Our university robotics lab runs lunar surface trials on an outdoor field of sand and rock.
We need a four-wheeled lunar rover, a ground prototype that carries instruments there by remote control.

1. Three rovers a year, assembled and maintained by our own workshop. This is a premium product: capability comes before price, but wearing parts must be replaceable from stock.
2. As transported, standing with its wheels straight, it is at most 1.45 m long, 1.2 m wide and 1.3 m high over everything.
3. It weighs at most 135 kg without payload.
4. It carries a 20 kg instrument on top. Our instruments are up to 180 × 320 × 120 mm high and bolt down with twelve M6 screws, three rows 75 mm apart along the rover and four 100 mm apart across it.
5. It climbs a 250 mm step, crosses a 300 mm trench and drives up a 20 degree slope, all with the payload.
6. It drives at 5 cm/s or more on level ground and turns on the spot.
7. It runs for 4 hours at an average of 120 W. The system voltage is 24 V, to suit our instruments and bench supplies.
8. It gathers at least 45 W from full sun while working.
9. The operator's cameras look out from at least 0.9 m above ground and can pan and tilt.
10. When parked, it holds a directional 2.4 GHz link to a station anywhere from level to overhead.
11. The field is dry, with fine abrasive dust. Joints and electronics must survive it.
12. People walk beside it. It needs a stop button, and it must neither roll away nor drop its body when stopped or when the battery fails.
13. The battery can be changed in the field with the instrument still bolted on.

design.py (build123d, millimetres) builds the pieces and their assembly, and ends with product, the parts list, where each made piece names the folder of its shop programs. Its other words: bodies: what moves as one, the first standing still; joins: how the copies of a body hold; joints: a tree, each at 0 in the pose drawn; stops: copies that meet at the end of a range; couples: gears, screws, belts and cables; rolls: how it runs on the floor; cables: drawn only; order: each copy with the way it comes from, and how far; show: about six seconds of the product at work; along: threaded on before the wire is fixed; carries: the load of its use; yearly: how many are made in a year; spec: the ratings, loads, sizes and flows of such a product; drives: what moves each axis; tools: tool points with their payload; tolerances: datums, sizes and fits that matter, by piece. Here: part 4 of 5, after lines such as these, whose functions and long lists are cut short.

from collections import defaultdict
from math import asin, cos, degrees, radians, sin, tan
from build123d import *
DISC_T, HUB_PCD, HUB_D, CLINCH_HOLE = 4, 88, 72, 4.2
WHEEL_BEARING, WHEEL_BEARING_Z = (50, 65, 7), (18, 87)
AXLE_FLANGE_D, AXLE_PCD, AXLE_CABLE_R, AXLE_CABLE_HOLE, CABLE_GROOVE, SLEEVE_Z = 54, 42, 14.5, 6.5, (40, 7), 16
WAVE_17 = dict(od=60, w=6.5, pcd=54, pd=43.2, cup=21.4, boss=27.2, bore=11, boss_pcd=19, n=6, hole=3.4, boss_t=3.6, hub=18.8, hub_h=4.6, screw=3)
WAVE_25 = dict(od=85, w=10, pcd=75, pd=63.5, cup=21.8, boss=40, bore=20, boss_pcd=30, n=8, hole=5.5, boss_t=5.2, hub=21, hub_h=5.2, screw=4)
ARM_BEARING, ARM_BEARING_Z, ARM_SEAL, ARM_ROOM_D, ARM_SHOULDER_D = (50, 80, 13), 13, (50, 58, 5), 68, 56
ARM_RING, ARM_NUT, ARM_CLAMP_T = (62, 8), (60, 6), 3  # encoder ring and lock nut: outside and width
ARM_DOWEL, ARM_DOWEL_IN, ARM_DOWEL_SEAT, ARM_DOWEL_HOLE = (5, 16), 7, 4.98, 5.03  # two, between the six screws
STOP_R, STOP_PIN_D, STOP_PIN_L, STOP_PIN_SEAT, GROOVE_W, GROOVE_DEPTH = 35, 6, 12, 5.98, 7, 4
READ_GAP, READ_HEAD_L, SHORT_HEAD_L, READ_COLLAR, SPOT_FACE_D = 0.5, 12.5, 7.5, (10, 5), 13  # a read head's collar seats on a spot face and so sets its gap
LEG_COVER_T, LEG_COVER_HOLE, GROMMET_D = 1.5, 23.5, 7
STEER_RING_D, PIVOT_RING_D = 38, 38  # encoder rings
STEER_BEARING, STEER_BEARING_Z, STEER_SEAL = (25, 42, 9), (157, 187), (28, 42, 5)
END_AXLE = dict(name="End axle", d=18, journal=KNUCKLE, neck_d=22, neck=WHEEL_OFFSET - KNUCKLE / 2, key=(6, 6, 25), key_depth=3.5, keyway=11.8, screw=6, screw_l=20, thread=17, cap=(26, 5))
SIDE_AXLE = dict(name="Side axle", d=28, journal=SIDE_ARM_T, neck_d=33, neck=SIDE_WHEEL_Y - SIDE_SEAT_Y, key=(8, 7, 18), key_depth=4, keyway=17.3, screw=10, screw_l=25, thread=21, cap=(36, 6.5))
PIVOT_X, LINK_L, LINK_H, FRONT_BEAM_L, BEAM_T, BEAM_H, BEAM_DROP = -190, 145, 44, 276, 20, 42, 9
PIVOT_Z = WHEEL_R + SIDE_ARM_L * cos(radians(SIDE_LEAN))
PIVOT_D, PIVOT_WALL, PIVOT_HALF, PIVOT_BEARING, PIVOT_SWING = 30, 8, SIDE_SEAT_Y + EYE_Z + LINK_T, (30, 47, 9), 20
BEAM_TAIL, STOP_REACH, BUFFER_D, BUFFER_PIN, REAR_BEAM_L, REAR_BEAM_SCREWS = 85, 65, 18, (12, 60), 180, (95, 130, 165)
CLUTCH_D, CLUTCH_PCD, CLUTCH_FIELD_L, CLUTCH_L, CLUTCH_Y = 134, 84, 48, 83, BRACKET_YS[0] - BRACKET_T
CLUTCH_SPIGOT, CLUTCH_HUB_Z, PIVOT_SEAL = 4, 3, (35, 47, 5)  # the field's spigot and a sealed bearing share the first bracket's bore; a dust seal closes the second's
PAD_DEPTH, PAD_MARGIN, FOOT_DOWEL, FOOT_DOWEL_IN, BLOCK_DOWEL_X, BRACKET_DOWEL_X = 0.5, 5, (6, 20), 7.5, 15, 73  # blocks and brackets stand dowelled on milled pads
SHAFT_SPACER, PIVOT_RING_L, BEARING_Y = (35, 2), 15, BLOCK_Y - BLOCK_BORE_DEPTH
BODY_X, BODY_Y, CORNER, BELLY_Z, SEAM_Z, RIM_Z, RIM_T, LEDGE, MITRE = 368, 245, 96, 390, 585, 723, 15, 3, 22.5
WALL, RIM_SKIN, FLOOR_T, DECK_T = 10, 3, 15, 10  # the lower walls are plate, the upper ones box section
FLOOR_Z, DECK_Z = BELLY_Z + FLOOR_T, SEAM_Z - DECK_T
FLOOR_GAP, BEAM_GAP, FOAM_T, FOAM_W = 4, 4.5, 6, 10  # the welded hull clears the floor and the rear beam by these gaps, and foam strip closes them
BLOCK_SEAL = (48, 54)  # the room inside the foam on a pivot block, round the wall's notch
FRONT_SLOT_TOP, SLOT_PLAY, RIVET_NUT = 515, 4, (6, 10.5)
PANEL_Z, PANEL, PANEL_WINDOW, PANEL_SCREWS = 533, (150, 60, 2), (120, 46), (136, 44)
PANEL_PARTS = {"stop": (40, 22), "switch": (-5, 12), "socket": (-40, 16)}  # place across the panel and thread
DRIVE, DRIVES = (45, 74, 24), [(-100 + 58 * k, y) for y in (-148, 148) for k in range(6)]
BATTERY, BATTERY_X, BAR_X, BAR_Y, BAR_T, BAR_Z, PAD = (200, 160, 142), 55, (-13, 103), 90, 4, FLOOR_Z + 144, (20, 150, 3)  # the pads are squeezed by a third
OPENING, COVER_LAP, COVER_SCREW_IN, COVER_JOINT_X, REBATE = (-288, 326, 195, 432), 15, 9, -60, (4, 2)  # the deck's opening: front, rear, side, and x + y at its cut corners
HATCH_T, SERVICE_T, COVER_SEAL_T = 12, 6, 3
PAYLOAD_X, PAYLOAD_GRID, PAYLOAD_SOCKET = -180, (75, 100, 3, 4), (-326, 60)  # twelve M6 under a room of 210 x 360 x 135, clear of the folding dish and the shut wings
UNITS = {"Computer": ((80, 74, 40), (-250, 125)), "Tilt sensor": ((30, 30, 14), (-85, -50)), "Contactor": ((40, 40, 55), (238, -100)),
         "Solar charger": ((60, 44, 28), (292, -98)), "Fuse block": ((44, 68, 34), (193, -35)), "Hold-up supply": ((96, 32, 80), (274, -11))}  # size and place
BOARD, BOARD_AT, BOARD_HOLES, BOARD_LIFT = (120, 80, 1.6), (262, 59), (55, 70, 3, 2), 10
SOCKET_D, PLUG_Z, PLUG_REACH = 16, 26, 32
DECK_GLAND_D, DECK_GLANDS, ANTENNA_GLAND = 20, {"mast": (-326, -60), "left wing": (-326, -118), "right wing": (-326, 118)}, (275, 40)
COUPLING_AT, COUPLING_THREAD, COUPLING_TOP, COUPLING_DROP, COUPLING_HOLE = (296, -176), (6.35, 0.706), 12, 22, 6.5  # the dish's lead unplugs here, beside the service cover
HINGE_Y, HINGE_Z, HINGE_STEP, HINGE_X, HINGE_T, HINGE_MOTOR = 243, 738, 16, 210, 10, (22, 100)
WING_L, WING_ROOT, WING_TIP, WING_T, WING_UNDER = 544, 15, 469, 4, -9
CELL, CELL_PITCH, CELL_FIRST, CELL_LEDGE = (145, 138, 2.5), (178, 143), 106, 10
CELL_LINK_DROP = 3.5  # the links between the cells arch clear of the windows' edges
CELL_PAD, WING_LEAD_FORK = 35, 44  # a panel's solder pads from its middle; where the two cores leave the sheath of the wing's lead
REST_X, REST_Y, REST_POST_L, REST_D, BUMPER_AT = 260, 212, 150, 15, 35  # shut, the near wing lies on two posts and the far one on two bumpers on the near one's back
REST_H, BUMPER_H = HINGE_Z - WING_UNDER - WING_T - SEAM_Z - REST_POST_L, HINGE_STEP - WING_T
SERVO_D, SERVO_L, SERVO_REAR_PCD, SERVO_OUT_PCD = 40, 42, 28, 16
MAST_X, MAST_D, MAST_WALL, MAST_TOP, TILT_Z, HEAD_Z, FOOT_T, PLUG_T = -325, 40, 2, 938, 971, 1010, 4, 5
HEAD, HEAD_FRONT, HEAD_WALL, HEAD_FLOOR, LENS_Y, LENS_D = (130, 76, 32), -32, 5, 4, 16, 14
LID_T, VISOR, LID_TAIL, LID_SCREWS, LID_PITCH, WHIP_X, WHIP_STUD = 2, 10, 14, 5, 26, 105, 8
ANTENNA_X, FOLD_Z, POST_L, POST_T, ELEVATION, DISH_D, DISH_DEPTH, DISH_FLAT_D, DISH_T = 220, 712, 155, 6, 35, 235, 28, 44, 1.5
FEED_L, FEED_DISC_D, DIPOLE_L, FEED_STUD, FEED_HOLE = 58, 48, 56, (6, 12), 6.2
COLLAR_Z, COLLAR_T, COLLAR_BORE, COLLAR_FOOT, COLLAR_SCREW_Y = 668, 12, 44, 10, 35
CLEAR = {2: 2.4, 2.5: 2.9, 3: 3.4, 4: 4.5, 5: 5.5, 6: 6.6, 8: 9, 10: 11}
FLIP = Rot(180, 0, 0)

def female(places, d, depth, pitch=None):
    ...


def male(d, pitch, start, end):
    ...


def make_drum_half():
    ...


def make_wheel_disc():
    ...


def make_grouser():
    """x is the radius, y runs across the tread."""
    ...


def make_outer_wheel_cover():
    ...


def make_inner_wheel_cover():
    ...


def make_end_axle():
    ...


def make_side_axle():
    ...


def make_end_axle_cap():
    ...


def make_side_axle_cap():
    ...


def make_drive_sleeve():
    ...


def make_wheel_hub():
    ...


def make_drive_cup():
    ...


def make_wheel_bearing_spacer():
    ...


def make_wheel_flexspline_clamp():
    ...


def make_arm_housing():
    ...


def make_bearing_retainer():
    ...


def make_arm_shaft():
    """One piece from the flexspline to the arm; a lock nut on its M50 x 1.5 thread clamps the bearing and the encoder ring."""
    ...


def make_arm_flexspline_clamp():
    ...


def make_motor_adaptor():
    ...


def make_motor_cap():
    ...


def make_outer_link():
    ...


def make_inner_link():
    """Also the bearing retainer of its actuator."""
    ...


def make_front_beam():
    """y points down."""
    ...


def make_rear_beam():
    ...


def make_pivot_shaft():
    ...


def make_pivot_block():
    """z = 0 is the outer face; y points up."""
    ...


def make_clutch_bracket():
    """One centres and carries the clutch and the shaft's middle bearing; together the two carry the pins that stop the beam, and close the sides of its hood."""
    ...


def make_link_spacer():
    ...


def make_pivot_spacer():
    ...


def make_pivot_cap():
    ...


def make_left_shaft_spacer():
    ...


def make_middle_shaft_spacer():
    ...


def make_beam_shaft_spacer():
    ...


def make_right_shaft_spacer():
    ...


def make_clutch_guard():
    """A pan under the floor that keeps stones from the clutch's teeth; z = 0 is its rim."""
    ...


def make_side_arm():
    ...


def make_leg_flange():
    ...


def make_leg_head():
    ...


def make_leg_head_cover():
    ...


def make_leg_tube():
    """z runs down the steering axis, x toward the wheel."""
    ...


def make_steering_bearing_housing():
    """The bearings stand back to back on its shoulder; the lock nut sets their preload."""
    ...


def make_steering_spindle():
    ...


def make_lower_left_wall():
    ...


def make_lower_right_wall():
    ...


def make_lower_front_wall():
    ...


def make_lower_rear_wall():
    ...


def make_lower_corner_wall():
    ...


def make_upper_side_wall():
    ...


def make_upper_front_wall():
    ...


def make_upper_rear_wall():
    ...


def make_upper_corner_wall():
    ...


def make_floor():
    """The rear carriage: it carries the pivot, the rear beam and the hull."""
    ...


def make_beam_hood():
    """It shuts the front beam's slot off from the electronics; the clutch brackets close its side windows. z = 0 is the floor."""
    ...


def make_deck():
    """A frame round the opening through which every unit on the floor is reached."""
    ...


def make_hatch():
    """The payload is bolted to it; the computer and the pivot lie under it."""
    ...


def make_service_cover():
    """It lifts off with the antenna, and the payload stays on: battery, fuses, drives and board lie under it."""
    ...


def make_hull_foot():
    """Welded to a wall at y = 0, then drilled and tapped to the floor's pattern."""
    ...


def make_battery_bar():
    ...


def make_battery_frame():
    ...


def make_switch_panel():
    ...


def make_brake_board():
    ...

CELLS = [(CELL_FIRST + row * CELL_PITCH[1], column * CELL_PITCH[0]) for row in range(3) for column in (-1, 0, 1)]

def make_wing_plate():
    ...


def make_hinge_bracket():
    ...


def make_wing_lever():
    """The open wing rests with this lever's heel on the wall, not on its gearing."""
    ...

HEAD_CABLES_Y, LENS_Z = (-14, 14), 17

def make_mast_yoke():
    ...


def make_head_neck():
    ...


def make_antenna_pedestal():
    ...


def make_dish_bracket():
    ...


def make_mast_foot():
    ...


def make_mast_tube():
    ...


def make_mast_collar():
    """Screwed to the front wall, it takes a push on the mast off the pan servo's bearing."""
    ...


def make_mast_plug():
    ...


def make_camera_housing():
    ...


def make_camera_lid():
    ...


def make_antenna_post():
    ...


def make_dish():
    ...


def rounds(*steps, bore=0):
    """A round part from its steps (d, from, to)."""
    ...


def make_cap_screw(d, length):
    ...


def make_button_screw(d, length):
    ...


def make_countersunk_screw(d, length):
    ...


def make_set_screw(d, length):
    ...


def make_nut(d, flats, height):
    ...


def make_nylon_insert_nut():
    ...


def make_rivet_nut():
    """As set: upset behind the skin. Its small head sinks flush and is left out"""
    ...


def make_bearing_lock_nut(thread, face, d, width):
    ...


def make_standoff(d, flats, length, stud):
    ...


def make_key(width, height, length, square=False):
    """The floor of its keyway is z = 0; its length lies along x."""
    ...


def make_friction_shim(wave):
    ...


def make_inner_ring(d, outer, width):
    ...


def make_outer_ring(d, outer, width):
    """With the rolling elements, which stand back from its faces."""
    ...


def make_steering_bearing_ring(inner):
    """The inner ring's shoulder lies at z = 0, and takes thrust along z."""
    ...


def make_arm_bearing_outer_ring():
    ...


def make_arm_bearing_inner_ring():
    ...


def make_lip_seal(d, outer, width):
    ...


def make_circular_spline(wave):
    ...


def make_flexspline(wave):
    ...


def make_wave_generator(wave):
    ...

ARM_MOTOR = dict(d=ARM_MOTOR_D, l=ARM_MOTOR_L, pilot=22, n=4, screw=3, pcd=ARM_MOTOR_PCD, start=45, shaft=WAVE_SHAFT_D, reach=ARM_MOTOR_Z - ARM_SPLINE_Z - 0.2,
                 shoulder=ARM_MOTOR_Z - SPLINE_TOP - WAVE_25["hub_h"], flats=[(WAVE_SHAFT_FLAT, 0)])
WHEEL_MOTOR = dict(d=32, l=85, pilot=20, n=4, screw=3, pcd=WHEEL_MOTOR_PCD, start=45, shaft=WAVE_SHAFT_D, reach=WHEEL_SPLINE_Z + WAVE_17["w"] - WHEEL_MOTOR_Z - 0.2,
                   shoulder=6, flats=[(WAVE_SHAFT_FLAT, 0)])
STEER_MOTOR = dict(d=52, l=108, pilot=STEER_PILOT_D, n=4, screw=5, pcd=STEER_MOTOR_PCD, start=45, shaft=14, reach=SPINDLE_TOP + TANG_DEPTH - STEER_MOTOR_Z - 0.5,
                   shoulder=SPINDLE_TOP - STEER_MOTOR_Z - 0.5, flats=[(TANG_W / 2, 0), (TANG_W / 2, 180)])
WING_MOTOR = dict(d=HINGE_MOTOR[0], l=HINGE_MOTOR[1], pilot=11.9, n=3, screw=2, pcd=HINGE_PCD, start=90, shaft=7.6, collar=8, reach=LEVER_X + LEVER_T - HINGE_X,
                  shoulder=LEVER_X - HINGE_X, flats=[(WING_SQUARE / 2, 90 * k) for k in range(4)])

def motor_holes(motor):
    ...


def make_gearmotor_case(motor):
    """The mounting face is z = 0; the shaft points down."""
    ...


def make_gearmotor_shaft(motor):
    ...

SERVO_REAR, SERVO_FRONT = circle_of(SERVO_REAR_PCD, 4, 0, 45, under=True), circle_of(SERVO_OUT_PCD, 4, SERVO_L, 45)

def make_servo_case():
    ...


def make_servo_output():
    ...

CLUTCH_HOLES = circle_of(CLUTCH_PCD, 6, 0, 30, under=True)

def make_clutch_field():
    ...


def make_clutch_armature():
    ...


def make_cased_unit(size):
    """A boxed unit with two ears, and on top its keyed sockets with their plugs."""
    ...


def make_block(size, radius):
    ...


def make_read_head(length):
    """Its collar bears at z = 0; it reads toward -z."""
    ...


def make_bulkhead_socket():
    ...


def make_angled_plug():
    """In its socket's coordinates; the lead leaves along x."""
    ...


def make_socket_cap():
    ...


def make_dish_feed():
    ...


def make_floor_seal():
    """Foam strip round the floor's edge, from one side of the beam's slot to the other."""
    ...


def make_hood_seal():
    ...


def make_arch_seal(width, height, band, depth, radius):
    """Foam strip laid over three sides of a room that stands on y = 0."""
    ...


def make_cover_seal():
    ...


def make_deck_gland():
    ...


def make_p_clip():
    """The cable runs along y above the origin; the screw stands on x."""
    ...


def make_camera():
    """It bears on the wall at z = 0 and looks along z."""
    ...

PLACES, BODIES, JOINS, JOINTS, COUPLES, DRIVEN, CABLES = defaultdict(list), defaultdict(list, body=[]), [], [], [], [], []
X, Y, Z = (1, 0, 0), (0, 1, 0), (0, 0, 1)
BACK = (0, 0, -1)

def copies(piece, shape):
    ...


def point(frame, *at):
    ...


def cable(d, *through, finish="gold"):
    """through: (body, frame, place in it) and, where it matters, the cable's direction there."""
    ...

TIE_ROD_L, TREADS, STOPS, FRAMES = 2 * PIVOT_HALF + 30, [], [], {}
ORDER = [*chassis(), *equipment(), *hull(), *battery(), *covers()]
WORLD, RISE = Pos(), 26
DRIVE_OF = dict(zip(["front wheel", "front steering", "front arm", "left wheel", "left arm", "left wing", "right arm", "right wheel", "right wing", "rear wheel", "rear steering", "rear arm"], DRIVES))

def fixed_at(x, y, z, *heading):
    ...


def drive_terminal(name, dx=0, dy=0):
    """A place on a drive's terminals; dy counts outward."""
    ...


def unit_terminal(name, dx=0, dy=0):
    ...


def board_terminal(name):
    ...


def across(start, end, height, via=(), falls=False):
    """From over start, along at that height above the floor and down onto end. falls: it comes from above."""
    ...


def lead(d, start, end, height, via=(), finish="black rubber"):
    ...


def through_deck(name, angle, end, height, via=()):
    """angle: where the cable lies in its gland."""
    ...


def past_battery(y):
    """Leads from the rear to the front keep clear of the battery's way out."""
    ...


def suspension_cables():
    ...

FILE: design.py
def deck_cables():
    head, column = Pos(MAST_X, 0, HEAD_Z), Pos(MAST_X, 0, 0)
    back = HEAD_FRONT + HEAD[0]
    pan_loop = lambda k: [fixed_at(MAST_X + x, y, z + 5 * k) for x, y, z in ((30, -36, 712), (24, -92, 700), (0, -112, 678), (-8, -84, 652))]  # slack for pan and tilt, clear of the payload's room
    for k, y in enumerate((HEAD_CABLES_Y[0], 0, HEAD_CABLES_Y[1])):
        start = [("head", head, (x, y, LENS_Z), X) for x in (HEAD_FRONT + HEAD_WALL + 24, back + 2)] if y else [("head", head, (WHIP_X, 0, HEAD[2] + LID_T - WHIP_STUD), BACK)]
        cable(4, *start, ("head", head, (back + 20 + 3 * k, y, -22), BACK), ("head", head, (back - 22 + 14 * k, y, -80)),
              ("mast", column, (28, y / 2, 850), BACK), ("mast", column, (28, y / 2, 760), BACK), *pan_loop(k), *through_deck("mast", 72 * k - 72, unit_terminal("Computer", 10 * k - 10, -15), 130 + 4 * k))
    cable(4, ("mast", column, (SERVO_D / 2, 8, TILT_Z), X), ("mast", column, (36, 10, TILT_Z - 20), BACK), ("mast", column, (22, 15, 860), BACK), ("mast", column, (24, 14, 770), BACK),
          *pan_loop(3), *through_deck("mast", 144, drive_terminal("front steering", -12, 0), 135, [(-110, -125)]))
    cable(4, fixed_at(MAST_X, -SERVO_D / 2, SEAM_Z + 32, (0, -1, 0)), fixed_at(MAST_X - 2, -48, SEAM_Z + 42, (0, -1, 0)), *through_deck("mast", 216, drive_terminal("front wheel", -12, 0), 140))
    cable(6, fixed_at(*PAYLOAD_SOCKET, SEAM_Z - FLOOR_T, BACK), *across(PAYLOAD_SOCKET, drive_terminal("right arm", -12, 0), 124, falls=True), finish="black rubber")
    fold, elevation, dish = FRAMES["antenna"]
    post = Pos(ANTENNA_X, 0, FOLD_Z)
    cable(4, ("body", fold, (SERVO_D / 2, 0, 12), X), ("body", fold, (48, -28, 18)), *through_deck("antenna", 90, drive_terminal("rear arm", 12, 0), 135))
    cable(4, ("antenna post", post, (0, 8, POST_L - SERVO_D / 2), BACK), ("antenna post", post, (16, 10, POST_L - 80), BACK), ("antenna post", post, (22, 8, 25)),  # down the post, so that it folds under the shut wings
          fixed_at(ANTENNA_X + 80, 22, FOLD_Z - 40), *through_deck("antenna", -30, drive_terminal("rear arm", 12, 8), 128))
    cable(3, ("dish", dish, (0, 0, DISH_T - FEED_STUD[1]), BACK), ("dish", dish, (-14, 0, -25)), ("dish", dish, (-36, 0, -36)), ("antenna post", post, (-22, -60, POST_L - 60)), ("antenna post", post, (0, 10, 60), BACK),
          ("antenna post", post, (8, 6, -5)), fixed_at(ANTENNA_X + 74, 0, FOLD_Z - 46), fixed_at(COUPLING_AT[0], COUPLING_AT[1] + RISE, SEAM_Z + COUPLING_TOP + RISE, (0, -1, 0)), fixed_at(*COUPLING_AT, SEAM_Z + COUPLING_TOP, BACK))  # the bow beside the post is the slack for looking past the rear
    cable(3, *across(COUPLING_AT, unit_terminal("Computer", 25, 0), SEAM_Z - COUPLING_DROP - RISE - FLOOR_Z, past_battery(-120), falls=True))
    for name, s in (("left wing", -1), ("right wing", 1)):
        frame, wall = FRAMES[name], s * (BODY_Y - LEDGE - RIM_T - 5)
        rim, back = RIM_Z + 4 - frame.position.Z, WING_UNDER + WING_T
        along_wall = lambda up: [fixed_at(-240, wall, RIM_Z - 16 + up, (-1, 0, 0)), *[fixed_at(x, s * y, z + up) for x, y, z in ((-266, 219, 700), (-296, 186, 672), (-318, 146, 644))]]  # outside the covers and the payload's room
        rows = [CELLS[k:k + 3] for k in (0, 3, 6)]
        string = rows[0] + rows[1][::-1] + rows[2]
        for a, b in zip(string, string[1:]):
            a, b = Vector(*a, back), Vector(*b, back)
            along, down = (b - a).normalized(), Vector(0, 0, -WING_T - CELL_LINK_DROP)
            cable(2, (name, frame, tuple(a + along * CELL_PAD), BACK), (name, frame, tuple(a + along * 45 + down), tuple(along)), (name, frame, tuple(b - along * 45 + down), tuple(along)), (name, frame, tuple(b - along * CELL_PAD), Z))
        low = WING_UNDER - CELL_LINK_DROP
        for e, (x, y) in ((-1, string[0]), (1, string[-1])):  # the lead's minus and plus cores, held to the wing's ribs with silicone
            pad = x - CELL_PAD
            cable(2, (name, frame, (pad, y, back), BACK), *[(name, frame, (pad, at, low), (0, -e, 0)) for at in (y - 8 * e, 20 * e)], *[(name, frame, (at, e, low), (-1, 0, 0)) for at in (pad - 20, WING_LEAD_FORK)])
        cable(4, (name, frame, (WING_LEAD_FORK, 0, low), (-1, 0, 0)), (name, frame, (24, 0, WING_UNDER - 4), (-1, 0, 0)), ("body", frame, (-13, 0, rim), (-1, 0, 0)),
              fixed_at(-16, wall - 6 * s, RIM_Z - 8), fixed_at(-60, wall, RIM_Z - 16, (-1, 0, 0)), *along_wall(0), *through_deck(name, -90 * s, unit_terminal("Solar charger", 10 * s, 0), 140, [(-120, s * 190), (200, s * 190)]))
        for e in (-1, 1):
            cable(3, fixed_at(e * (HINGE_X - HINGE_MOTOR[1]), s * HINGE_Y, frame.position.Z, (-e, 0, 0)), fixed_at(e * 88, s * (HINGE_Y - 14), RIM_Z + 8), fixed_at(e * 82 - 14, wall - 3 * s, RIM_Z - 8),
                  fixed_at(e * 70 - 70, wall, RIM_Z - 16 - 5 * e, (-1, 0, 0)), *along_wall(-5 * e), *through_deck(name, s * 90 + e * 60, drive_terminal(name, 8 * e, 10), 132 + 2 * e))


def floor_cables():
    panel, battery_top, fuse = FRAMES["panel"], FLOOR_Z + BATTERY[2], lambda dx, dy: unit_terminal("Fuse block", dx, dy)
    for y, finish in ((0, "red rubber"), (12, "black rubber")):
        cable(7, fixed_at(BATTERY_X + 85, y - 35, battery_top, Z), *across((BATTERY_X + 85, y - 35), fuse(0, y), 168)[1:], finish=finish)
    lead(7, fuse(-12, -12), unit_terminal("Contactor", 8, 6), 100, finish="red rubber")
    lead(7, unit_terminal("Contactor", 8, -6), fuse(-12, -24), 90, finish="red rubber")
    lead(5, unit_terminal("Solar charger", 0, 12), fuse(12, -24), 110)
    lead(5, unit_terminal("Hold-up supply", -30, 6), board_terminal("supply"), 108)
    lead(4, unit_terminal("Contactor", -10, 6), board_terminal("contactor"), 126)
    lead(3, unit_terminal("Hold-up supply", -10, 6), unit_terminal("Computer", 10, 25), 147, past_battery(138))
    for (x, _), d, depth, ends in zip(PANEL_PARTS.values(), (5, 5, 5), (47, 32, 18), ([unit_terminal("Contactor", -10, -6)], [fuse(12, 12), unit_terminal("Hold-up supply", -20, -6)], [fuse(12, 24)])):
        for k, end in enumerate(ends):
            start = point(panel, x + 5 * k - 2.5 * (len(ends) - 1), 0, PANEL[2] - depth)
            cable(d, fixed_at(*start, (-1, 0, 0)), *across((start[0] - 4, start[1]), end, PANEL_Z - FLOOR_Z)[1:], finish="black rubber")
    for row, dy in ((list(DRIVE_OF)[:6], -12), (list(DRIVE_OF)[6:], 24)):
        lead(8, fuse(0, dy), drive_terminal(row[-1], 10, -24), 76, finish="red rubber")
        for a, b in zip(row, row[1:]):
            lead(8, drive_terminal(a, 4, -24), drive_terminal(b, -4, -24), 55, finish="red rubber")
    for k, (name, via) in enumerate((("front arm", [(180, -108)]), ("rear arm", []), ("left arm", [(185, -104)]), ("right arm", [(180, 112)]))):
        lead(3, board_terminal(name), drive_terminal(name, 0, 10), 138 + 4 * k, via)
    cable(4, fixed_at(*board_terminal("clutch"), Z), *across(board_terminal("clutch"), (PIVOT_X, CLUTCH_Y - 24, PIVOT_Z + CLUTCH_D / 2), 144, past_battery(108)), finish="black rubber")
    lead(5, board_terminal("computer"), unit_terminal("Computer", 25, 15), 156, past_battery(118))
    lead(4, unit_terminal("Computer", 30, 25), drive_terminal("right arm", -14, -12), 90)
    lead(4, unit_terminal("Tilt sensor", 0, -6), drive_terminal("front wheel", -14, -12), 60)
    lead(3, unit_terminal("Computer", 32, 6), unit_terminal("Tilt sensor", 0, 6), 116)
    lead(3, point(FRAMES["pivot read head"], 0, 0, READ_COLLAR[1]), unit_terminal("Computer", 30, -25), 122)


suspension_cables()
deck_cables()
floor_cables()


if __name__ == "__main__":
    assembly = Compound(children=[
        *copies("Floor", make_floor()),  # Floor
        *copies("Deck", make_deck()),  # Deck
        *copies("Lower left wall", make_lower_left_wall()),  # Lower left wall
        *copies("Lower right wall", make_lower_right_wall()),  # Lower right wall
        *copies("Lower front wall", make_lower_front_wall()),  # Lower front wall
        *copies("Lower rear wall", make_lower_rear_wall()),  # Lower rear wall
        *copies("Lower corner wall", make_lower_corner_wall()),  # Lower corner wall
        *copies("Upper side wall", make_upper_side_wall()),  # Upper side wall
        *copies("Upper front wall", make_upper_front_wall()),  # Upper front wall
        *copies("Upper rear wall", make_upper_rear_wall()),  # Upper rear wall
        *copies("Upper corner wall", make_upper_corner_wall()),  # Upper corner wall
        *copies("Hatch", make_hatch()),  # Hatch
        *copies("Service cover", make_service_cover()),  # Service cover
        *copies("Hull foot", make_hull_foot()),  # Hull foot
        *copies("Beam hood", make_beam_hood()),  # Beam hood
        *copies("Battery bar", make_battery_bar()),  # Battery bar
        *copies("Battery frame", make_battery_frame()),  # Battery frame
        *copies("Switch panel", make_switch_panel()),  # Switch panel
        *copies("Pivot shaft", make_pivot_shaft()),  # Pivot shaft
        *copies("Pivot block", make_pivot_block()),  # Pivot block
        *copies("Clutch bracket", make_clutch_bracket()),  # Clutch bracket
        *copies("Front beam", make_front_beam()),  # Front beam
        *copies("Rear beam", make_rear_beam()),  # Rear beam
        *copies("Inner link", make_inner_link()),  # Inner link
        *copies("Outer link", make_outer_link()),  # Outer link
        *copies("Link spacer", make_link_spacer()),  # Link spacer
        *copies("Pivot spacer", make_pivot_spacer()),  # Pivot spacer
        *copies("Pivot cap", make_pivot_cap()),  # Pivot cap
        *copies("Left shaft spacer", make_left_shaft_spacer()),  # Left shaft spacer
        *copies("Middle shaft spacer", make_middle_shaft_spacer()),  # Middle shaft spacer
        *copies("Beam shaft spacer", make_beam_shaft_spacer()),  # Beam shaft spacer
        *copies("Right shaft spacer", make_right_shaft_spacer()),  # Right shaft spacer
        *copies("Clutch guard", make_clutch_guard()),  # Clutch guard
        *copies("Arm housing", make_arm_housing()),  # Arm housing
        *copies("Bearing retainer", make_bearing_retainer()),  # Bearing retainer
        *copies("Arm shaft", make_arm_shaft()),  # Arm shaft
        *copies("Arm flexspline clamp", make_arm_flexspline_clamp()),  # Arm flexspline clamp
        *copies("Motor adaptor", make_motor_adaptor()),  # Motor adaptor
        *copies("Motor cap", make_motor_cap()),  # Motor cap
        *copies("Side arm", make_side_arm()),  # Side arm
        *copies("Leg flange", make_leg_flange()),  # Leg flange
        *copies("Leg head", make_leg_head()),  # Leg head
        *copies("Leg head cover", make_leg_head_cover()),  # Leg head cover
        *copies("Leg tube", make_leg_tube()),  # Leg tube
        *copies("Steering bearing housing", make_steering_bearing_housing()),  # Steering bearing housing
        *copies("Steering spindle", make_steering_spindle()),  # Steering spindle
        *copies("End axle", make_end_axle()),  # End axle
        *copies("Side axle", make_side_axle()),  # Side axle
        *copies("End axle cap", make_end_axle_cap()),  # End axle cap
        *copies("Side axle cap", make_side_axle_cap()),  # Side axle cap
        *copies("Drive sleeve", make_drive_sleeve()),  # Drive sleeve
        *copies("Wheel hub", make_wheel_hub()),  # Wheel hub
        *copies("Wheel bearing spacer", make_wheel_bearing_spacer()),  # Wheel bearing spacer
        *copies("Drive cup", make_drive_cup()),  # Drive cup
        *copies("Wheel flexspline clamp", make_wheel_flexspline_clamp()),  # Wheel flexspline clamp
        *copies("Wheel disc", make_wheel_disc()),  # Wheel disc
        *copies("Drum half", make_drum_half()),  # Drum half
        *copies("Grouser", make_grouser()),  # Grouser
        *copies("Inner wheel cover", make_inner_wheel_cover()),  # Inner wheel cover
        *copies("Outer wheel cover", make_outer_wheel_cover()),  # Outer wheel cover
        *copies("Wing plate", make_wing_plate()),  # Wing plate
        *copies("Hinge bracket", make_hinge_bracket()),  # Hinge bracket
        *copies("Wing lever", make_wing_lever()),  # Wing lever
        *copies("Mast foot", make_mast_foot()),  # Mast foot
        *copies("Mast tube", make_mast_tube()),  # Mast tube
        *copies("Mast collar", make_mast_collar()),  # Mast collar
        *copies("Mast plug", make_mast_plug()),  # Mast plug
        *copies("Mast yoke", make_mast_yoke()),  # Mast yoke
        *copies("Head neck", make_head_neck()),  # Head neck
        *copies("Camera housing", make_camera_housing()),  # Camera housing
        *copies("Camera lid", make_camera_lid()),  # Camera lid
        *copies("Antenna pedestal", make_antenna_pedestal()),  # Antenna pedestal
        *copies("Antenna post", make_antenna_post()),  # Antenna post
        *copies("Dish bracket", make_dish_bracket()),  # Dish bracket
        *copies("Dish", make_dish()),  # Dish
        *copies("Brake board", make_brake_board()),  # Brake board
        *copies("Arm gearmotor case", make_gearmotor_case(ARM_MOTOR)),  # Arm gearmotor case
        *copies("Arm gearmotor shaft", make_gearmotor_shaft(ARM_MOTOR)),  # Arm gearmotor shaft
        *copies("Wheel gearmotor case", make_gearmotor_case(WHEEL_MOTOR)),  # Wheel gearmotor case
        *copies("Wheel gearmotor shaft", make_gearmotor_shaft(WHEEL_MOTOR)),  # Wheel gearmotor shaft
        *copies("Steering gearmotor case", make_gearmotor_case(STEER_MOTOR)),  # Steering gearmotor case
        *copies("Steering gearmotor shaft", make_gearmotor_shaft(STEER_MOTOR)),  # Steering gearmotor shaft
        *copies("Wing gearmotor case", make_gearmotor_case(WING_MOTOR)),  # Wing gearmotor case
        *copies("Wing gearmotor shaft", make_gearmotor_shaft(WING_MOTOR)),  # Wing gearmotor shaft
        *copies("Arm circular spline", make_circular_spline(WAVE_25)),  # Arm circular spline
        *copies("Arm flexspline", make_flexspline(WAVE_25)),  # Arm flexspline
        *copies("Arm wave generator", make_wave_generator(WAVE_25)),  # Arm wave generator
        *copies("Wheel circular spline", make_circular_spline(WAVE_17)),  # Wheel circular spline
        *copies("Wheel flexspline", make_flexspline(WAVE_17)),  # Wheel flexspline
        *copies("Wheel wave generator", make_wave_generator(WAVE_17)),  # Wheel wave generator
        *copies("Wheel bearing outer ring", make_outer_ring(*WHEEL_BEARING)),  # Wheel bearing outer ring
        *copies("Wheel bearing inner ring", make_inner_ring(*WHEEL_BEARING)),  # Wheel bearing inner ring
        *copies("Steering bearing outer ring", make_steering_bearing_ring(inner=False)),  # Steering bearing outer ring
        *copies("Steering bearing inner ring", make_steering_bearing_ring(inner=True)),  # Steering bearing inner ring
        *copies("Pivot bearing outer ring", make_outer_ring(*PIVOT_BEARING)),  # Pivot bearing outer ring
        *copies("Pivot bearing inner ring", make_inner_ring(*PIVOT_BEARING)),  # Pivot bearing inner ring
        *copies("Arm bearing outer ring", make_arm_bearing_outer_ring()),  # Arm bearing outer ring
        *copies("Arm bearing inner ring", make_arm_bearing_inner_ring()),  # Arm bearing inner ring
        *copies("Arm seal", make_lip_seal(*ARM_SEAL)),  # Arm seal
        *copies("Wheel seal", make_lip_seal(AXLE_FLANGE_D, WHEEL_BEARING[1], 5)),  # Wheel seal
        *copies("Steering seal", make_lip_seal(*STEER_SEAL)),  # Steering seal
        *copies("Pivot seal", make_lip_seal(*PIVOT_SEAL)),  # Pivot seal
        *copies("Floor seal", make_floor_seal()),  # Floor seal
        *copies("Hood seal", make_hood_seal()),  # Hood seal
        *copies("Beam seal", make_arch_seal(BEAM_T, BEAM_H, FOAM_T, FOAM_W, 8)),  # Beam seal
        *copies("Block seal", make_arch_seal(*BLOCK_SEAL, FOAM_W, FOAM_W, 4)),  # Block seal
        *copies("Cover seal", make_cover_seal()),  # Cover seal
        *copies("Joint seal", make_block((COVER_SEAL_T, 2 * (OPENING[2] + COVER_LAP), SERVICE_T - 1), 0.5)),  # Joint seal
        *copies("Arm encoder ring", rounds((ARM_SHOULDER_D, 0, 2), (ARM_RING[0], 2, ARM_RING[1]), bore=ARM_BEARING[0])),  # Arm encoder ring
        *copies("Steering encoder ring", rounds((STEER_RING_D, 0, 7), (30, 7, 8), bore=STEER_BEARING[0])),  # Steering encoder ring
        *copies("Pivot encoder ring", rounds((35, 0, 7), (PIVOT_RING_D, 7, PIVOT_RING_L), bore=PIVOT_D + 0.05)),  # Pivot encoder ring
        *copies("Encoder read head", make_read_head(READ_HEAD_L)),  # Encoder read head
        *copies("Steering read head", make_read_head(SHORT_HEAD_L)),  # Steering read head
        *copies("Steering lock nut", make_bearing_lock_nut(STEER_BEARING[0], 32, 38, 7)),  # Steering lock nut
        *copies("Arm lock nut", make_bearing_lock_nut(ARM_BEARING[0], ARM_SHOULDER_D, *ARM_NUT)),  # Arm lock nut
        *copies("Clutch field", make_clutch_field()),  # Clutch field
        *copies("Clutch armature", make_clutch_armature()),  # Clutch armature
        *copies("Servo actuator case", make_servo_case()),  # Servo actuator case
        *copies("Servo actuator output", make_servo_output()),  # Servo actuator output
        *copies("Solar panel", make_block(CELL, 1)),  # Solar panel
        *copies("Battery", make_block(BATTERY, 6)),  # Battery
        *copies("Servo drive", make_cased_unit(DRIVE)),  # Servo drive
        *copies("Computer", make_cased_unit(UNITS["Computer"][0])),  # Computer
        *copies("Tilt sensor", make_cased_unit(UNITS["Tilt sensor"][0])),  # Tilt sensor
        *copies("Contactor", make_cased_unit(UNITS["Contactor"][0])),  # Contactor
        *copies("Solar charger", make_cased_unit(UNITS["Solar charger"][0])),  # Solar charger
        *copies("Fuse block", make_cased_unit(UNITS["Fuse block"][0])),  # Fuse block
        *copies("Hold-up supply", make_cased_unit(UNITS["Hold-up supply"][0])),  # Hold-up supply
        *copies("Camera", make_camera()),  # Camera
        *copies("Whip antenna", rounds((5, -WHIP_STUD, 0), (10, 0, 14), (6, 14, 120))),  # Whip antenna
        *copies("Dish feed", make_dish_feed()),  # Dish feed
        *copies("Dish feed nut", make_nut(FEED_STUD[0], 8, 2.5)),  # Dish feed nut
        *copies("Dish coupling", rounds((COUPLING_THREAD[0], -COUPLING_DROP, 0), (9, 0, 2), (COUPLING_THREAD[0], 2, COUPLING_TOP))),  # Dish coupling
        *copies("Dish coupling nut", make_nut(COUPLING_THREAD[0], 8, 2.5)),  # Dish coupling nut
        *copies("Stop button", rounds((19, -47, -13), (22, -13, 0), (29.5, 0, 11), (18, 11, 20), (30, 20, 39))),  # Stop button
        *copies("Stop button nut", make_nut(22, 27, 6)),  # Stop button nut
        *copies("Main switch", rounds((10, -32, -10), (12, -10, 0), (18, 0, 3), (6, 3, 22))),  # Main switch
        *copies("Main switch nut", make_nut(12, 15, 3)),  # Main switch nut
        *copies("Bench socket", rounds((13, -18, -10), (16, -10, 0), (19, 0, 4))),  # Bench socket
        *copies("Bench socket nut", make_nut(16, 19, 3)),  # Bench socket nut
        *copies("Bulkhead socket", make_bulkhead_socket()),  # Bulkhead socket
        *copies("Angled plug", make_angled_plug()),  # Angled plug
        *copies("Socket cap", make_socket_cap()),  # Socket cap
        *copies("Deck gland", make_deck_gland()),  # Deck gland
        *copies("Cable sleeve", rounds((AXLE_CABLE_HOLE + 0.3, 0, 15), bore=5)),  # Cable sleeve
        *copies("P-clip", make_p_clip()),  # P-clip
        *copies("Battery pad", make_block(PAD, 1)),  # Battery pad
        *copies("Hinge bush", rounds((12.04, 0, 8), bore=8.03)),  # Hinge bush
        *copies("Mast bush", rounds((COLLAR_BORE + 0.05, 0, COLLAR_T), bore=MAST_D + 0.04)),  # Mast bush
        *copies("Arm friction shim", make_friction_shim(WAVE_25)),  # Arm friction shim
        *copies("Wheel friction shim", make_friction_shim(WAVE_17)),  # Wheel friction shim
        *copies("Grommet", rounds((GROMMET_D + 0.3, -5, 0), (10, 0, 1.5), bore=5)),  # Grommet
        *copies("Blanking plug", rounds((CLEAR[8] + 0.3, -6, 0), (12, 0, 1.5))),  # Blanking plug
        *copies("Stop buffer", rounds((BUFFER_D, 0, BEAM_T), bore=BUFFER_PIN[0] - 0.3)),  # Stop buffer
        *copies("Board standoff", make_standoff(3, 5.5, BOARD_LIFT, 6)),  # Board standoff
        *copies("Battery standoff", make_standoff(5, 8, BAR_Z - FLOOR_Z - BAR_T, 12)),  # Battery standoff
        *copies("Rest post", make_standoff(5, 8, REST_POST_L, DECK_T)),  # Rest post
        *copies("Rest buffer", rounds((5, -10, 0), (REST_D, 0, REST_H))),  # Rest buffer
        *copies("Wing bumper", rounds((REST_D, 0, BUMPER_H))),  # Wing bumper
        *copies("End axle key", make_key(*END_AXLE["key"])),  # End axle key
        *copies("Side axle key", make_key(*SIDE_AXLE["key"])),  # Side axle key
        *copies("Pivot key 20", make_key(8, 7, 20, square=True)),  # Pivot key 20
        *copies("Pivot key 70", make_key(8, 7, 70)),  # Pivot key 70
        *copies("Pivot key 90", make_key(8, 7, 90, square=True)),  # Pivot key 90
        *copies("Large washer M3", rounds((9, 0, 0.8), bore=3.2)),  # Large washer M3
        *copies("Stop pin", rounds((STOP_PIN_D, 0, STOP_PIN_L))),  # Stop pin
        *copies("Arm dowel", rounds((ARM_DOWEL[0], 0, ARM_DOWEL[1]))),  # Arm dowel
        *copies("Foot dowel", rounds((FOOT_DOWEL[0], 0, FOOT_DOWEL[1]))),  # Foot dowel
        *copies("Buffer pin", rounds((BUFFER_PIN[0], 0, BUFFER_PIN[1]))),  # Buffer pin
        *copies("Tie rod", rounds((8, -TIE_ROD_L, 0))),  # Tie rod
        *copies("Nylon-insert nut M8", make_nylon_insert_nut()),  # Nylon-insert nut M8
        *copies("Washer M4", rounds((9, 0, 0.8), bore=4.3)),  # Washer M4
        *copies("Nut M5", make_nut(5, 8, 4.7)),  # Nut M5
        *copies("Clinch nut M3", rounds((CLINCH_HOLE, -0.9, 0), (6.3, 0, 1.5), bore=3)),  # Clinch nut M3
        *copies("Rivet nut M4", make_rivet_nut()),  # Rivet nut M4
        *copies("Button screw with thread lock M3x6", make_button_screw(3, 6)),  # Button screw with thread lock M3x6
        *copies("Button screw M3x12", make_button_screw(3, 12)),  # Button screw M3x12
        *copies("Cap screw M2x16", make_cap_screw(2, 16)),  # Cap screw M2x16
        *copies("Cap screw M2.5x6", make_cap_screw(2.5, 6)),  # Cap screw M2.5x6
        *copies("Cap screw M3x8", make_cap_screw(3, 8)),  # Cap screw M3x8
        *copies("Cap screw with thread lock M3x8", make_cap_screw(3, 8)),  # Cap screw with thread lock M3x8
        *copies("Cap screw M3x10", make_cap_screw(3, 10)),  # Cap screw M3x10
        *copies("Cap screw M3x12", make_cap_screw(3, 12)),  # Cap screw M3x12
        *copies("Cap screw M3x16", make_cap_screw(3, 16)),  # Cap screw M3x16
        *copies("Cap screw M3x45", make_cap_screw(3, 45)),  # Cap screw M3x45
        *copies("Cap screw M4x10", make_cap_screw(4, 10)),  # Cap screw M4x10
        *copies("Cap screw M4x12", make_cap_screw(4, 12)),  # Cap screw M4x12
        *copies("Cap screw M4x16", make_cap_screw(4, 16)),  # Cap screw M4x16
        *copies("Cap screw M4x20", make_cap_screw(4, 20)),  # Cap screw M4x20
        *copies("Cap screw M4x35", make_cap_screw(4, 35)),  # Cap screw M4x35
        *copies("Cap screw M5x12", make_cap_screw(5, 12)),  # Cap screw M5x12
        *copies("Cap screw M5x16", make_cap_screw(5, 16)),  # Cap screw M5x16

        *copies("Cap screw M5x20", make_cap_screw(5, 20)),  # Cap screw M5x20
        *copies("Cap screw M6x20", make_cap_screw(6, 20)),  # Cap screw M6x20
        *copies("Cap screw M6x25", make_cap_screw(6, 25)),  # Cap screw M6x25
        *copies("Cap screw M8x25", make_cap_screw(8, 25)),  # Cap screw M8x25
        *copies("Cap screw M8x30", make_cap_screw(8, 30)),  # Cap screw M8x30
        *copies("Countersunk screw with thread lock M4x8", make_countersunk_screw(4, 8)),  # Countersunk screw with thread lock M4x8
        *copies("Countersunk screw with thread lock M6x20", make_countersunk_screw(6, 20)),  # Countersunk screw with thread lock M6x20
        *copies("Countersunk screw with thread lock M10x25", make_countersunk_screw(10, 25)),  # Countersunk screw with thread lock M10x25
        *copies("Set screw with thread lock M4x5", make_set_screw(4, 5)),  # Set screw with thread lock M4x5
    ])

GOLD, BRIGHT, BLACK = "gold", "aluminium", "black plastic"
AL_6061, AL_6063, AL_7075, AL_5052, STAINLESS, STEEL = "aluminium 6061-T6", "aluminium 6063-T6", "aluminium 7075-T6", "aluminium 5052-H32", "stainless steel 304", "alloy steel 42CrMo4"
MADE = {
    "Floor": (AL_5052, GOLD),
    "Deck": (AL_5052, GOLD),
    "Lower left wall": (AL_5052, GOLD),
    "Lower right wall": (AL_5052, GOLD),
    "Lower front wall": (AL_5052, GOLD),
    "Lower rear wall": (AL_5052, GOLD),
    "Lower corner wall": (AL_5052, GOLD),
    "Upper side wall": (AL_6063, GOLD),
    "Upper front wall": (AL_6063, GOLD),
    "Upper rear wall": (AL_6063, GOLD),
    "Upper corner wall": (AL_6063, GOLD),
    "Hatch": (AL_6061, GOLD),
    "Service cover": (AL_6061, GOLD),
    "Hull foot": (AL_6061, GOLD),
    "Beam hood": ("PA12", BLACK),
    "Battery bar": (AL_5052, BRIGHT),
    "Battery frame": (AL_5052, BRIGHT),
    "Switch panel": (AL_5052, GOLD),
    "Pivot shaft": (STEEL, "bright steel"),
    "Pivot block": (AL_6061, GOLD),
    "Clutch bracket": (AL_6061, BRIGHT),
    "Front beam": (AL_7075, GOLD),
    "Rear beam": (AL_7075, GOLD),
    "Inner link": (AL_7075, GOLD),
    "Outer link": (AL_7075, GOLD),
    "Link spacer": (AL_6061, BRIGHT),
    "Pivot spacer": (AL_6061, GOLD),
    "Pivot cap": (AL_6061, BRIGHT),
    "Left shaft spacer": (AL_6061, BRIGHT),
    "Middle shaft spacer": (AL_6061, BRIGHT),
    "Right shaft spacer": (AL_6061, BRIGHT),
    "Clutch guard": (AL_6061, GOLD),
    "Arm housing": (AL_6061, GOLD),
    "Bearing retainer": (AL_7075, BRIGHT),
    "Arm shaft": (AL_7075, BRIGHT),
    "Arm flexspline clamp": (STAINLESS, "stainless steel"),
    "Motor adaptor": (AL_6061, GOLD),
    "Motor cap": (AL_6061, GOLD),
    "Side arm": (AL_7075, GOLD),
    "Leg flange": (AL_7075, BRIGHT),
    "Leg head": (AL_6061, GOLD),
    "Leg head cover": (AL_5052, GOLD),
    "Leg tube": (AL_6061, GOLD),
    "Steering bearing housing": (AL_6061, GOLD),
    "Steering spindle": (STEEL, GOLD),
    "End axle": (STEEL, "nickel"),
    "Side axle": (STEEL, "nickel"),
    "End axle cap": (AL_6061, BRIGHT),
    "Side axle cap": (AL_7075, BRIGHT),
    "Drive sleeve": (AL_7075, BRIGHT),
    "Wheel hub": (AL_6061, BRIGHT),
    "Wheel bearing spacer": (AL_6061, BRIGHT),
    "Drive cup": (AL_6061, BRIGHT),
    "Wheel flexspline clamp": (AL_7075, BRIGHT),
    "Wheel disc": (AL_5052, BRIGHT),
    "Drum half": (AL_5052, BRIGHT),
    "Grouser": (AL_5052, BRIGHT),
    "Inner wheel cover": (AL_5052, BRIGHT),
    "Outer wheel cover": (AL_5052, BRIGHT),
    "Wing plate": (AL_6061, GOLD),
    "Hinge bracket": (AL_7075, GOLD),
    "Wing lever": (AL_7075, BRIGHT),
    "Mast foot": (AL_6061, GOLD),
    "Mast tube": (AL_6061, GOLD),
    "Mast collar": (AL_6061, GOLD),
    "Mast plug": (AL_6061, GOLD),
    "Mast yoke": (AL_5052, GOLD),
    "Head neck": (AL_5052, GOLD),
    "Camera housing": (AL_6061, GOLD),
    "Camera lid": (AL_5052, GOLD),
    "Antenna pedestal": (AL_5052, GOLD),
    "Antenna post": (AL_6061, GOLD),
    "Dish bracket": (AL_5052, GOLD),
    "Dish": (AL_5052, GOLD),
    "Brake board": ("FR4", "green plastic"),
    "Beam shaft spacer": (AL_6061, BRIGHT),
}
BOUGHT = {
    "Arm gearmotor case": {"bought": "brushless planetary gear motor 36 mm, 24 V 60 W, 43 to 1, 130 rpm, 2 N m, Hall sensors, encoder, spring-applied brake 0.1 N m", "grams": 570, "finish": GOLD, "material": "steel", "threads": female(motor_holes(ARM_MOTOR), ARM_MOTOR["screw"], 8)},
    "Arm gearmotor shaft": {"bought": "brushless planetary gear motor 36 mm, 24 V 60 W, 43 to 1, 130 rpm, 2 N m, Hall sensors, encoder, spring-applied brake 0.1 N m", "grams": 12, "finish": "bright steel", "material": "steel", "threads": female([Pos(0, 0, -ARM_MOTOR["reach"]) * FLIP], 3, 9)},
    "Wheel gearmotor case": {"bought": "brushless planetary gear motor 32 mm, 24 V 40 W, 18 to 1, 360 rpm, 0.9 N m, Hall sensors, encoder, spring-applied brake 0.02 N m", "grams": 375, "finish": GOLD, "material": "steel", "threads": female(motor_holes(WHEEL_MOTOR), WHEEL_MOTOR["screw"], 8)},
    "Wheel gearmotor shaft": {"bought": "brushless planetary gear motor 32 mm, 24 V 40 W, 18 to 1, 360 rpm, 0.9 N m, Hall sensors, encoder, spring-applied brake 0.02 N m", "grams": 11, "finish": "bright steel", "material": "steel", "threads": female([Pos(0, 0, -WHEEL_MOTOR["reach"]) * FLIP], 3, 9)},
    "Steering gearmotor case": {"bought": "brushless planetary gear motor 52 mm, reinforced gearhead, 24 V 30 W, 936 to 1, 2.5 rpm, 45 N m, 60 N m peak, Hall sensors, spring-applied brake 0.1 N m", "grams": 1080, "finish": GOLD, "material": "steel", "threads": female(motor_holes(STEER_MOTOR), STEER_MOTOR["screw"], 8)},
    "Steering gearmotor shaft": {"bought": "brushless planetary gear motor 52 mm, reinforced gearhead, 24 V 30 W, 936 to 1, 2.5 rpm, 45 N m, 60 N m peak, Hall sensors, spring-applied brake 0.1 N m", "grams": 35, "finish": "bright steel", "material": "steel"},
    "Wing gearmotor case": {"bought": "planetary gear motor 22 mm, 24 V 6 W, 1 rpm, 3.4 N m, encoder, spring-applied brake, slip clutch 3.8 N m, square shaft 6", "grams": 190, "finish": GOLD, "material": "steel", "threads": female(motor_holes(WING_MOTOR), WING_MOTOR["screw"], 8)},
    "Wing gearmotor shaft": {"bought": "planetary gear motor 22 mm, 24 V 6 W, 1 rpm, 3.4 N m, encoder, spring-applied brake, slip clutch 3.8 N m, square shaft 6", "grams": 10, "finish": "bright steel", "material": "steel"},
    "Arm circular spline": {"bought": "strain wave reducer, high-torque cup component set 25, 160 to 1, 87 N m, 229 N m peak", "grams": 210, "finish": "bright steel", "material": "alloy steel"},
    "Arm flexspline": {"bought": "strain wave reducer, high-torque cup component set 25, 160 to 1, 87 N m, 229 N m peak", "grams": 84, "finish": "bright steel", "material": "alloy steel"},
    "Arm wave generator": {"bought": "strain wave reducer, high-torque cup component set 25, 160 to 1, 87 N m, 229 N m peak", "grams": 126, "finish": "bright steel", "material": "alloy steel"},
    "Wheel circular spline": {"bought": "strain wave reducer, cup component set 17, 100 to 1, 24 N m", "grams": 75, "finish": "bright steel", "material": "alloy steel"},
    "Wheel flexspline": {"bought": "strain wave reducer, cup component set 17, 100 to 1, 24 N m", "grams": 30, "finish": "bright steel", "material": "alloy steel"},
    "Wheel wave generator": {"bought": "strain wave reducer, cup component set 17, 100 to 1, 24 N m", "grams": 45, "finish": "bright steel", "material": "alloy steel"},
    "Wheel bearing outer ring": {"bought": "thin section bearing 50 x 65 x 7, radial, 6.1 kN", "grams": 30, "finish": "ground steel", "material": "bearing steel"},
    "Wheel bearing inner ring": {"bought": "thin section bearing 50 x 65 x 7, radial, 6.1 kN", "grams": 21, "finish": "ground steel", "material": "bearing steel"},
    "Steering bearing outer ring": {"bought": "angular contact ball bearing 7905, 25 x 42 x 9, 5.4 kN", "grams": 26, "finish": "ground steel", "material": "bearing steel"},
    "Steering bearing inner ring": {"bought": "angular contact ball bearing 7905, 25 x 42 x 9, 5.4 kN", "grams": 16, "finish": "ground steel", "material": "bearing steel"},
    "Pivot bearing outer ring": {"bought": "sealed ball bearing 6906-2RS, 30 x 47 x 9, 5 kN", "grams": 31, "finish": "ground steel", "material": "bearing steel"},
    "Pivot bearing inner ring": {"bought": "sealed ball bearing 6906-2RS, 30 x 47 x 9, 5 kN", "grams": 19, "finish": "ground steel", "material": "bearing steel"},
    "Arm bearing outer ring": {"bought": "crossed roller bearing 50 x 80 x 13, split outer ring, 20.9 kN", "grams": 156.8, "finish": "ground steel", "material": "bearing steel"},
    "Arm bearing inner ring": {"bought": "crossed roller bearing 50 x 80 x 13, split outer ring, 20.9 kN", "grams": 113.2, "finish": "ground steel", "material": "bearing steel"},
    "Arm seal": {"bought": "rotary shaft seal 50 x 58 x 5, FKM with a PTFE-faced lip", "grams": 6, "finish": "black rubber", "material": "rubber FKM"},
    "Wheel seal": {"bought": "rotary shaft seal 54 x 65 x 5, FKM with a PTFE-faced lip", "grams": 8, "finish": "black rubber", "material": "rubber FKM"},
    "Steering seal": {"bought": "rotary shaft seal 28 x 42 x 5, FKM with a PTFE-faced lip", "grams": 5, "finish": "black rubber", "material": "rubber FKM"},
    "Pivot seal": {"bought": "rotary shaft seal 35 x 47 x 5, FKM with a PTFE-faced lip", "grams": 6, "finish": "black rubber", "material": "rubber FKM"},
    "Floor seal": {"bought": "self-adhesive EPDM foam strip 10 x 6, cut to length", "grams": 19, "finish": "black foam", "material": "foam"},
    "Hood seal": {"bought": "self-adhesive EPDM foam strip 10 x 6, cut to length, for the hood", "grams": 2.5, "finish": "black foam", "material": "foam"},
    "Beam seal": {"bought": "self-adhesive EPDM foam strip 10 x 6, cut to length, for the beam", "grams": 1, "finish": "black foam", "material": "foam"},
    "Block seal": {"bought": "self-adhesive EPDM foam strip 10 x 10, cut to length", "grams": 2.5, "finish": "black foam", "material": "foam"},
    "Cover seal": {"bought": "self-adhesive EPDM foam strip 4 x 3, cut to length", "grams": 3.4, "finish": "black foam", "material": "foam"},
    "Joint seal": {"bought": "self-adhesive EPDM foam strip 5 x 3, cut 420 long", "grams": 1, "finish": "black foam", "material": "foam"},
    "Arm encoder ring": {"bought": "magnetic encoder ring 62 x 50 x 8, absolute 18 bit", "grams": 55, "finish": BLACK, "material": "steel"},
    "Steering encoder ring": {"bought": "magnetic encoder ring 38 x 25 x 8, absolute 18 bit", "grams": 35, "finish": BLACK, "material": "steel"},
    "Pivot encoder ring": {"bought": "magnetic encoder ring with hub 38 x 30 x 15, absolute 18 bit", "grams": 40, "finish": BLACK, "material": "steel"},
    "Encoder read head": {"bought": "absolute encoder read head M8 x 1 x 12.5, hexagon collar 10, 5 V, SSI, with a locking patch on its thread", "grams": 6, "finish": GOLD, "material": "brass", "threads": male(8, 1, -READ_HEAD_L, 0)},
    "Steering read head": {"bought": "multi-turn absolute encoder read head M8 x 1 x 7.5, hexagon collar 10, swivelling side outlet, 5 V, SSI, with a locking patch on its thread", "grams": 5, "finish": GOLD, "material": "brass", "threads": male(8, 1, -SHORT_HEAD_L, 0)},
    "Steering lock nut": {"bought": "self-locking bearing lock nut KM5, M25 x 1.5", "grams": 25, "finish": "bright steel", "material": "steel", "threads": female([Pos(0, 0, 7)], 25, 7, 1.5)},
    "Arm lock nut": {"bought": "thin self-locking slotted ring nut M50 x 1.5, 60 x 6", "grams": 36, "finish": "bright steel", "material": "steel", "threads": female([Pos(0, 0, ARM_NUT[1])], ARM_BEARING[0], ARM_NUT[1], 1.5)},
    "Clutch field": {"bought": "electromagnetic tooth clutch with fixed field (holding brake) 134 mm, 500 N m, 24 V 47 W, engaged when powered", "grams": 3700, "finish": "blackened steel", "material": "steel", "threads": female(CLUTCH_HOLES, 8, 16)},
    "Clutch armature": {"bought": "electromagnetic tooth clutch with fixed field (holding brake) 134 mm, 500 N m, 24 V 47 W, engaged when powered", "grams": 2600, "finish": "bright steel", "material": "steel"},
    "Servo actuator case": {"bought": "servo actuator 40 mm, 24 V 10 W, brushless, 100 to 1, 3.5 N m, absolute encoder, CAN driver", "grams": 160, "finish": GOLD, "material": "aluminium", "threads": female(SERVO_REAR, 3, 8)},
    "Servo actuator output": {"bought": "servo actuator 40 mm, 24 V 10 W, brushless, 100 to 1, 3.5 N m, absolute encoder, CAN driver", "grams": 35, "finish": "bright steel", "material": "steel", "threads": female(SERVO_FRONT, 3, 8)},
    "Solar panel": {"bought": "small solar panel 5 V 3 W, made to size 145 x 138 x 2.5, epoxy", "grams": 80, "finish": "#35588f plastic", "material": "silicon cells on FR4"},
    "Battery": {"bought": "LiFePO4 battery 25.6 V 30 Ah, with 80 A protection board and thermistor", "grams": 7200, "finish": "#23427a plastic", "material": "ABS case"},
    "Servo drive": {"bought": "servo drive for brushless or brushed motors, 24 V 5 A, 15 A peak, brake output, 40 A loop-through terminals, CANopen", "grams": 110, "finish": BLACK, "material": "aluminium case"},
    "Computer": {"bought": "single-board computer in a case, 5 V 5 W, CAN, radio modem with two aerial sockets", "grams": 330, "finish": "grey plastic", "material": "aluminium case"},
    "Tilt sensor": {"bought": "inertial tilt sensor 5 V, CAN", "grams": 25, "finish": "grey plastic", "material": "aluminium case"},
    "Contactor": {"bought": "DC contactor 100 A, coil 24 V 2 W with suppressor, auxiliary contact", "grams": 200, "finish": "grey plastic", "material": "PA6"},
    "Solar charger": {"bought": "MPPT solar charger with two inputs to 75 V, 24 V 5 A out", "grams": 140, "finish": "grey plastic", "material": "aluminium case"},
    "Fuse block": {"bought": "fuse block with bus bars and fuses of 70 A, 2 x 35 A, 10 A and 2 x 5 A", "grams": 140, "finish": "grey plastic", "material": "PA6"},
    "Hold-up supply": {"bought": "DC UPS 24 V 5 A with LiFePO4 cells 25.6 V 1.1 Ah, protection board and thermistor, buzzer, shut-down input", "grams": 520, "finish": "grey plastic", "material": "aluminium case"},
    "Camera": {"bought": "USB camera module 5 V 1 W with lens", "grams": 25, "finish": BLACK, "material": "aluminium case"},
    "Whip antenna": {"bought": "whip antenna 2.4 GHz, bulkhead mount, coaxial lead through its M5 stud", "grams": 15, "finish": GOLD, "material": "brass", "threads": male(5, 0.8, -WHIP_STUD, 0)},
    "Dish feed": {"bought": "short-backfire antenna feed 2.4 GHz: dipole, balun and sub-reflector, coaxial lead through its M6 x 0.75 stud", "grams": 45, "finish": GOLD, "material": "brass", "threads": male(FEED_STUD[0], 0.75, -FEED_STUD[1], 0)},
    "Dish feed nut": {"bought": "panel nut M6 x 0.75", "grams": 0.6, "finish": "brass", "material": "brass", "threads": female([Pos(0, 0, 2.5)], FEED_STUD[0], 2.5, 0.75)},
    "Dish coupling": {"bought": "coaxial bulkhead coupling SMA, socket to socket, sealed, long thread 1/4-36 UNS", "grams": 8, "finish": "brass", "material": "brass", "threads": male(*COUPLING_THREAD, -COUPLING_DROP, 0)},
    "Dish coupling nut": {"bought": "panel nut 1/4-36 UNS for an SMA coupling", "grams": 0.5, "finish": "brass", "material": "brass", "threads": female([Pos(0, 0, 2.5)], COUPLING_THREAD[0], 2.5, COUPLING_THREAD[1])},
    "Stop button": {"bought": "emergency stop switch M22, one-piece, 30 mm mushroom, turn to release, 2 NC", "grams": 50, "finish": "red plastic", "material": "PA6", "threads": male(22, 1.5, -10, 0)},
    "Stop button nut": {"bought": "panel nut M22 x 1.5", "grams": 12.1, "finish": "bright steel", "material": "brass", "threads": female([Pos(0, 0, 6)], 22, 6, 1.5)},
    "Main switch": {"bought": "main switch 12 mm, 32 V 30 A", "grams": 35, "finish": "chrome", "material": "brass", "threads": male(12, 1, -10, 0)},
    "Main switch nut": {"bought": "panel nut M12 x 1", "grams": 2.0, "finish": "bright steel", "material": "brass", "threads": female([Pos(0, 0, 3)], 12, 3, 1)},
    "Bench socket": {"bought": "bench supply socket GX16, 2 pins, 10 A", "grams": 15, "finish": "chrome", "material": "brass", "threads": male(16, 1, -10, 0)},
    "Bench socket nut": {"bought": "panel nut M16 x 1", "grams": 2.7, "finish": "bright steel", "material": "brass", "threads": female([Pos(0, 0, 3)], 16, 3, 1)},
    "Bulkhead socket": {"bought": "keyed bulkhead socket M17 with leads, 17 pins, 8 A, IP67, mounting thread M16 x 1.5", "grams": 25, "finish": "nickel", "material": "brass", "threads": male(SOCKET_D, 1.5, -FLOOR_T, 0) + male(17, 1, 3, 13)},
    "Angled plug": {"bought": "keyed angled plug M17 with coupling nut, 17 pins, 8 A, IP67", "grams": 55, "finish": GOLD, "material": "zinc", "threads": female([Pos(0, 0, 13)], 17, 8, 1)},
    "Socket cap": {"bought": "screw cap for an M17 socket, IP67", "grams": 3, "finish": BLACK, "material": "PA6", "threads": female([Pos(0, 0, 13)], 17, 8, 1)},
    "Deck gland": {"bought": "split cable gland M20 x 1.5 with a seal for several cables, nylon, IP66", "grams": 12, "finish": BLACK, "material": "PA6", "threads": male(DECK_GLAND_D, 1.5, -8, 0)},
    "Cable sleeve": {"bought": "rubber cable sleeve 6.8 x 5 x 15", "grams": 0.3, "finish": "black rubber", "material": "rubber EPDM"},
    "P-clip": {"bought": "nylon P-clip 5 mm, 10 wide, M4, black", "grams": 0.6, "finish": BLACK, "material": "PA6"},
    "Battery pad": {"bought": "self-adhesive EPDM foam strip 20 x 3, cut 150 long", "grams": 1.5, "finish": "black foam", "material": "foam"},
    "Hinge bush": {"bought": "sintered bronze bush 8 x 12 x 8", "grams": 3.3, "finish": "bronze", "material": "sintered bronze"},
    "Mast bush": {"bought": "steel-backed PTFE bush 40 x 44 x 12, ISO 3547", "grams": 22, "finish": "bright steel", "material": "steel"},
    "Arm friction shim": {"bought": "diamond-coated friction shim 0.2, for strain wave size 25", "grams": 1.2, "finish": "bright steel", "material": "steel"},
    "Wheel friction shim": {"bought": "diamond-coated friction shim 0.2, for strain wave size 17", "grams": 0.6, "finish": "bright steel", "material": "steel"},
    "Grommet": {"bought": "push-in rubber cable sleeve 7 x 5 x 5", "grams": 0.3, "finish": "black rubber", "material": "rubber EPDM"},
    "Blanking plug": {"bought": "push-in rubber blanking plug for a 9 hole", "grams": 0.7, "finish": "black rubber", "material": "rubber EPDM"},
    "Stop buffer": {"bought": "polyurethane buffer sleeve 18 x 12 x 20", "grams": 3.5, "finish": "black rubber", "material": "TPU"},
    "Board standoff": {"bought": "brass hexagon pillar M3 x 10 with a stud of 6", "grams": 2, "finish": "brass", "material": "brass", "threads": male(3, 0.5, -6, 0) + female([Pos(0, 0, BOARD_LIFT)], 3, 7)},
    "Battery standoff": {"bought": "male-female hexagon standoff M5 x 140 + 12, 8 across flats, steel", "grams": 61, "finish": "zinc steel", "material": "steel", "threads": male(5, 0.8, -12, 0) + female([Pos(0, 0, BAR_Z - FLOOR_Z - BAR_T)], 5, 11)},
    "Rest post": {"bought": "male-female hexagon standoff M5 x 150 + 10, 8 across flats, steel", "grams": 65, "finish": GOLD, "material": "steel", "threads": male(5, 0.8, -DECK_T, 0) + female([Pos(0, 0, REST_POST_L)], 5, 11)},
    "Rest buffer": {"bought": "rubber buffer 15 x 8 with a steel stud M5 x 10", "grams": 4, "finish": "black rubber", "material": "rubber EPDM", "threads": male(5, 0.8, -10, 0)},
    "Wing bumper": {"bought": "self-adhesive polyurethane bumper 15 x 12, 90 Shore A", "grams": 2.5, "finish": "black rubber", "material": "TPU"},
    "End axle key": {"bought": "parallel key DIN6885 A 6 x 6 x 25, steel C45", "grams": 6.7, "finish": "bright steel", "material": "steel C45"},
    "Side axle key": {"bought": "parallel key DIN6885 A 8 x 7 x 18, steel C45", "grams": 7, "finish": "bright steel", "material": "steel C45"},
    "Pivot key 20": {"bought": "parallel key DIN6885 B 8 x 7 x 20, steel C45", "grams": 8, "finish": "bright steel", "material": "steel C45"},
    "Pivot key 70": {"bought": "parallel key DIN6885 A 8 x 7 x 70, steel C45", "grams": 29, "finish": "bright steel", "material": "steel C45"},
    "Pivot key 90": {"bought": "parallel key DIN6885 B 8 x 7 x 90, steel C45", "grams": 39, "finish": "bright steel", "material": "steel C45"},
    "Large washer M3": {"bought": "large washer ISO7093 M3, 3.2 x 9 x 0.8", "grams": 0.4, "finish": "bright steel", "material": "steel"},
    "Stop pin": {"bought": "hardened dowel pin 6 m6 x 12, steel, ISO 8734", "grams": 2.7, "finish": "ground steel", "material": "hardened steel"},
    "Arm dowel": {"bought": "hardened dowel pin 5 m6 x 16, steel, ISO 8734", "grams": 2.5, "finish": "ground steel", "material": "hardened steel"},
    "Foot dowel": {"bought": "hardened pull dowel pin 6 m6 x 20, steel, ISO 8735", "grams": 4.2, "finish": "ground steel", "material": "hardened steel"},
    "Buffer pin": {"bought": "hardened dowel pin 12 m6 x 60, steel, ISO 8734", "grams": 53, "finish": "ground steel", "material": "hardened steel"},
    "Tie rod": {"bought": f"ROD M8x{TIE_ROD_L}"},
    "Nylon-insert nut M8": {"bought": "ISO7040 M8"},
    "Washer M4": {"bought": "ISO7089 M4"},
    "Nut M5": {"bought": "ISO4032 M5"},
    "Clinch nut M3": {"bought": "CLINCH M3"},
    "Rivet nut M4": {"bought": "knurled rivet nut M4 with a small head, steel, for a 6 hole", "grams": 1.1, "finish": "zinc steel", "material": "steel", "set": True, "threads": female([Pos(0, 0, -5.5)], 4, RIVET_NUT[1] - 5.5)},
}
STANDARDS = {"Cap": "ISO4762", "Button": "ISO7380", "Countersunk": "ISO10642", "Set": "ISO4026"}
SCREWS = {name: {"bought": f"{STANDARDS[name.split()[0]]} {name.split()[-1]}"} for name in PLACES if " screw " in name and name.split()[0] in STANDARDS}
PIECES = {name: {"folder": name.lower().replace(" ", "_"), "material": material, "finish": finish} for name, (material, finish) in MADE.items()}


def fit(d, z, size, x=0, **words):
    return {"at": [x, d / 2, z], "size": size, "ra": 0.8, **words}


def level(r, z, band):
    return {"at": [0, r, z], "place": band}


def held(datum, *features):
    """datum: (r, z) on the face that the piece seats on."""
    return {"general": "ISO 2768-mK", "datums": [[0, *datum]], "features": list(features)}


HUB_SHOULDER_Z = WHEEL_BEARING_Z[0] + WHEEL_BEARING[2]
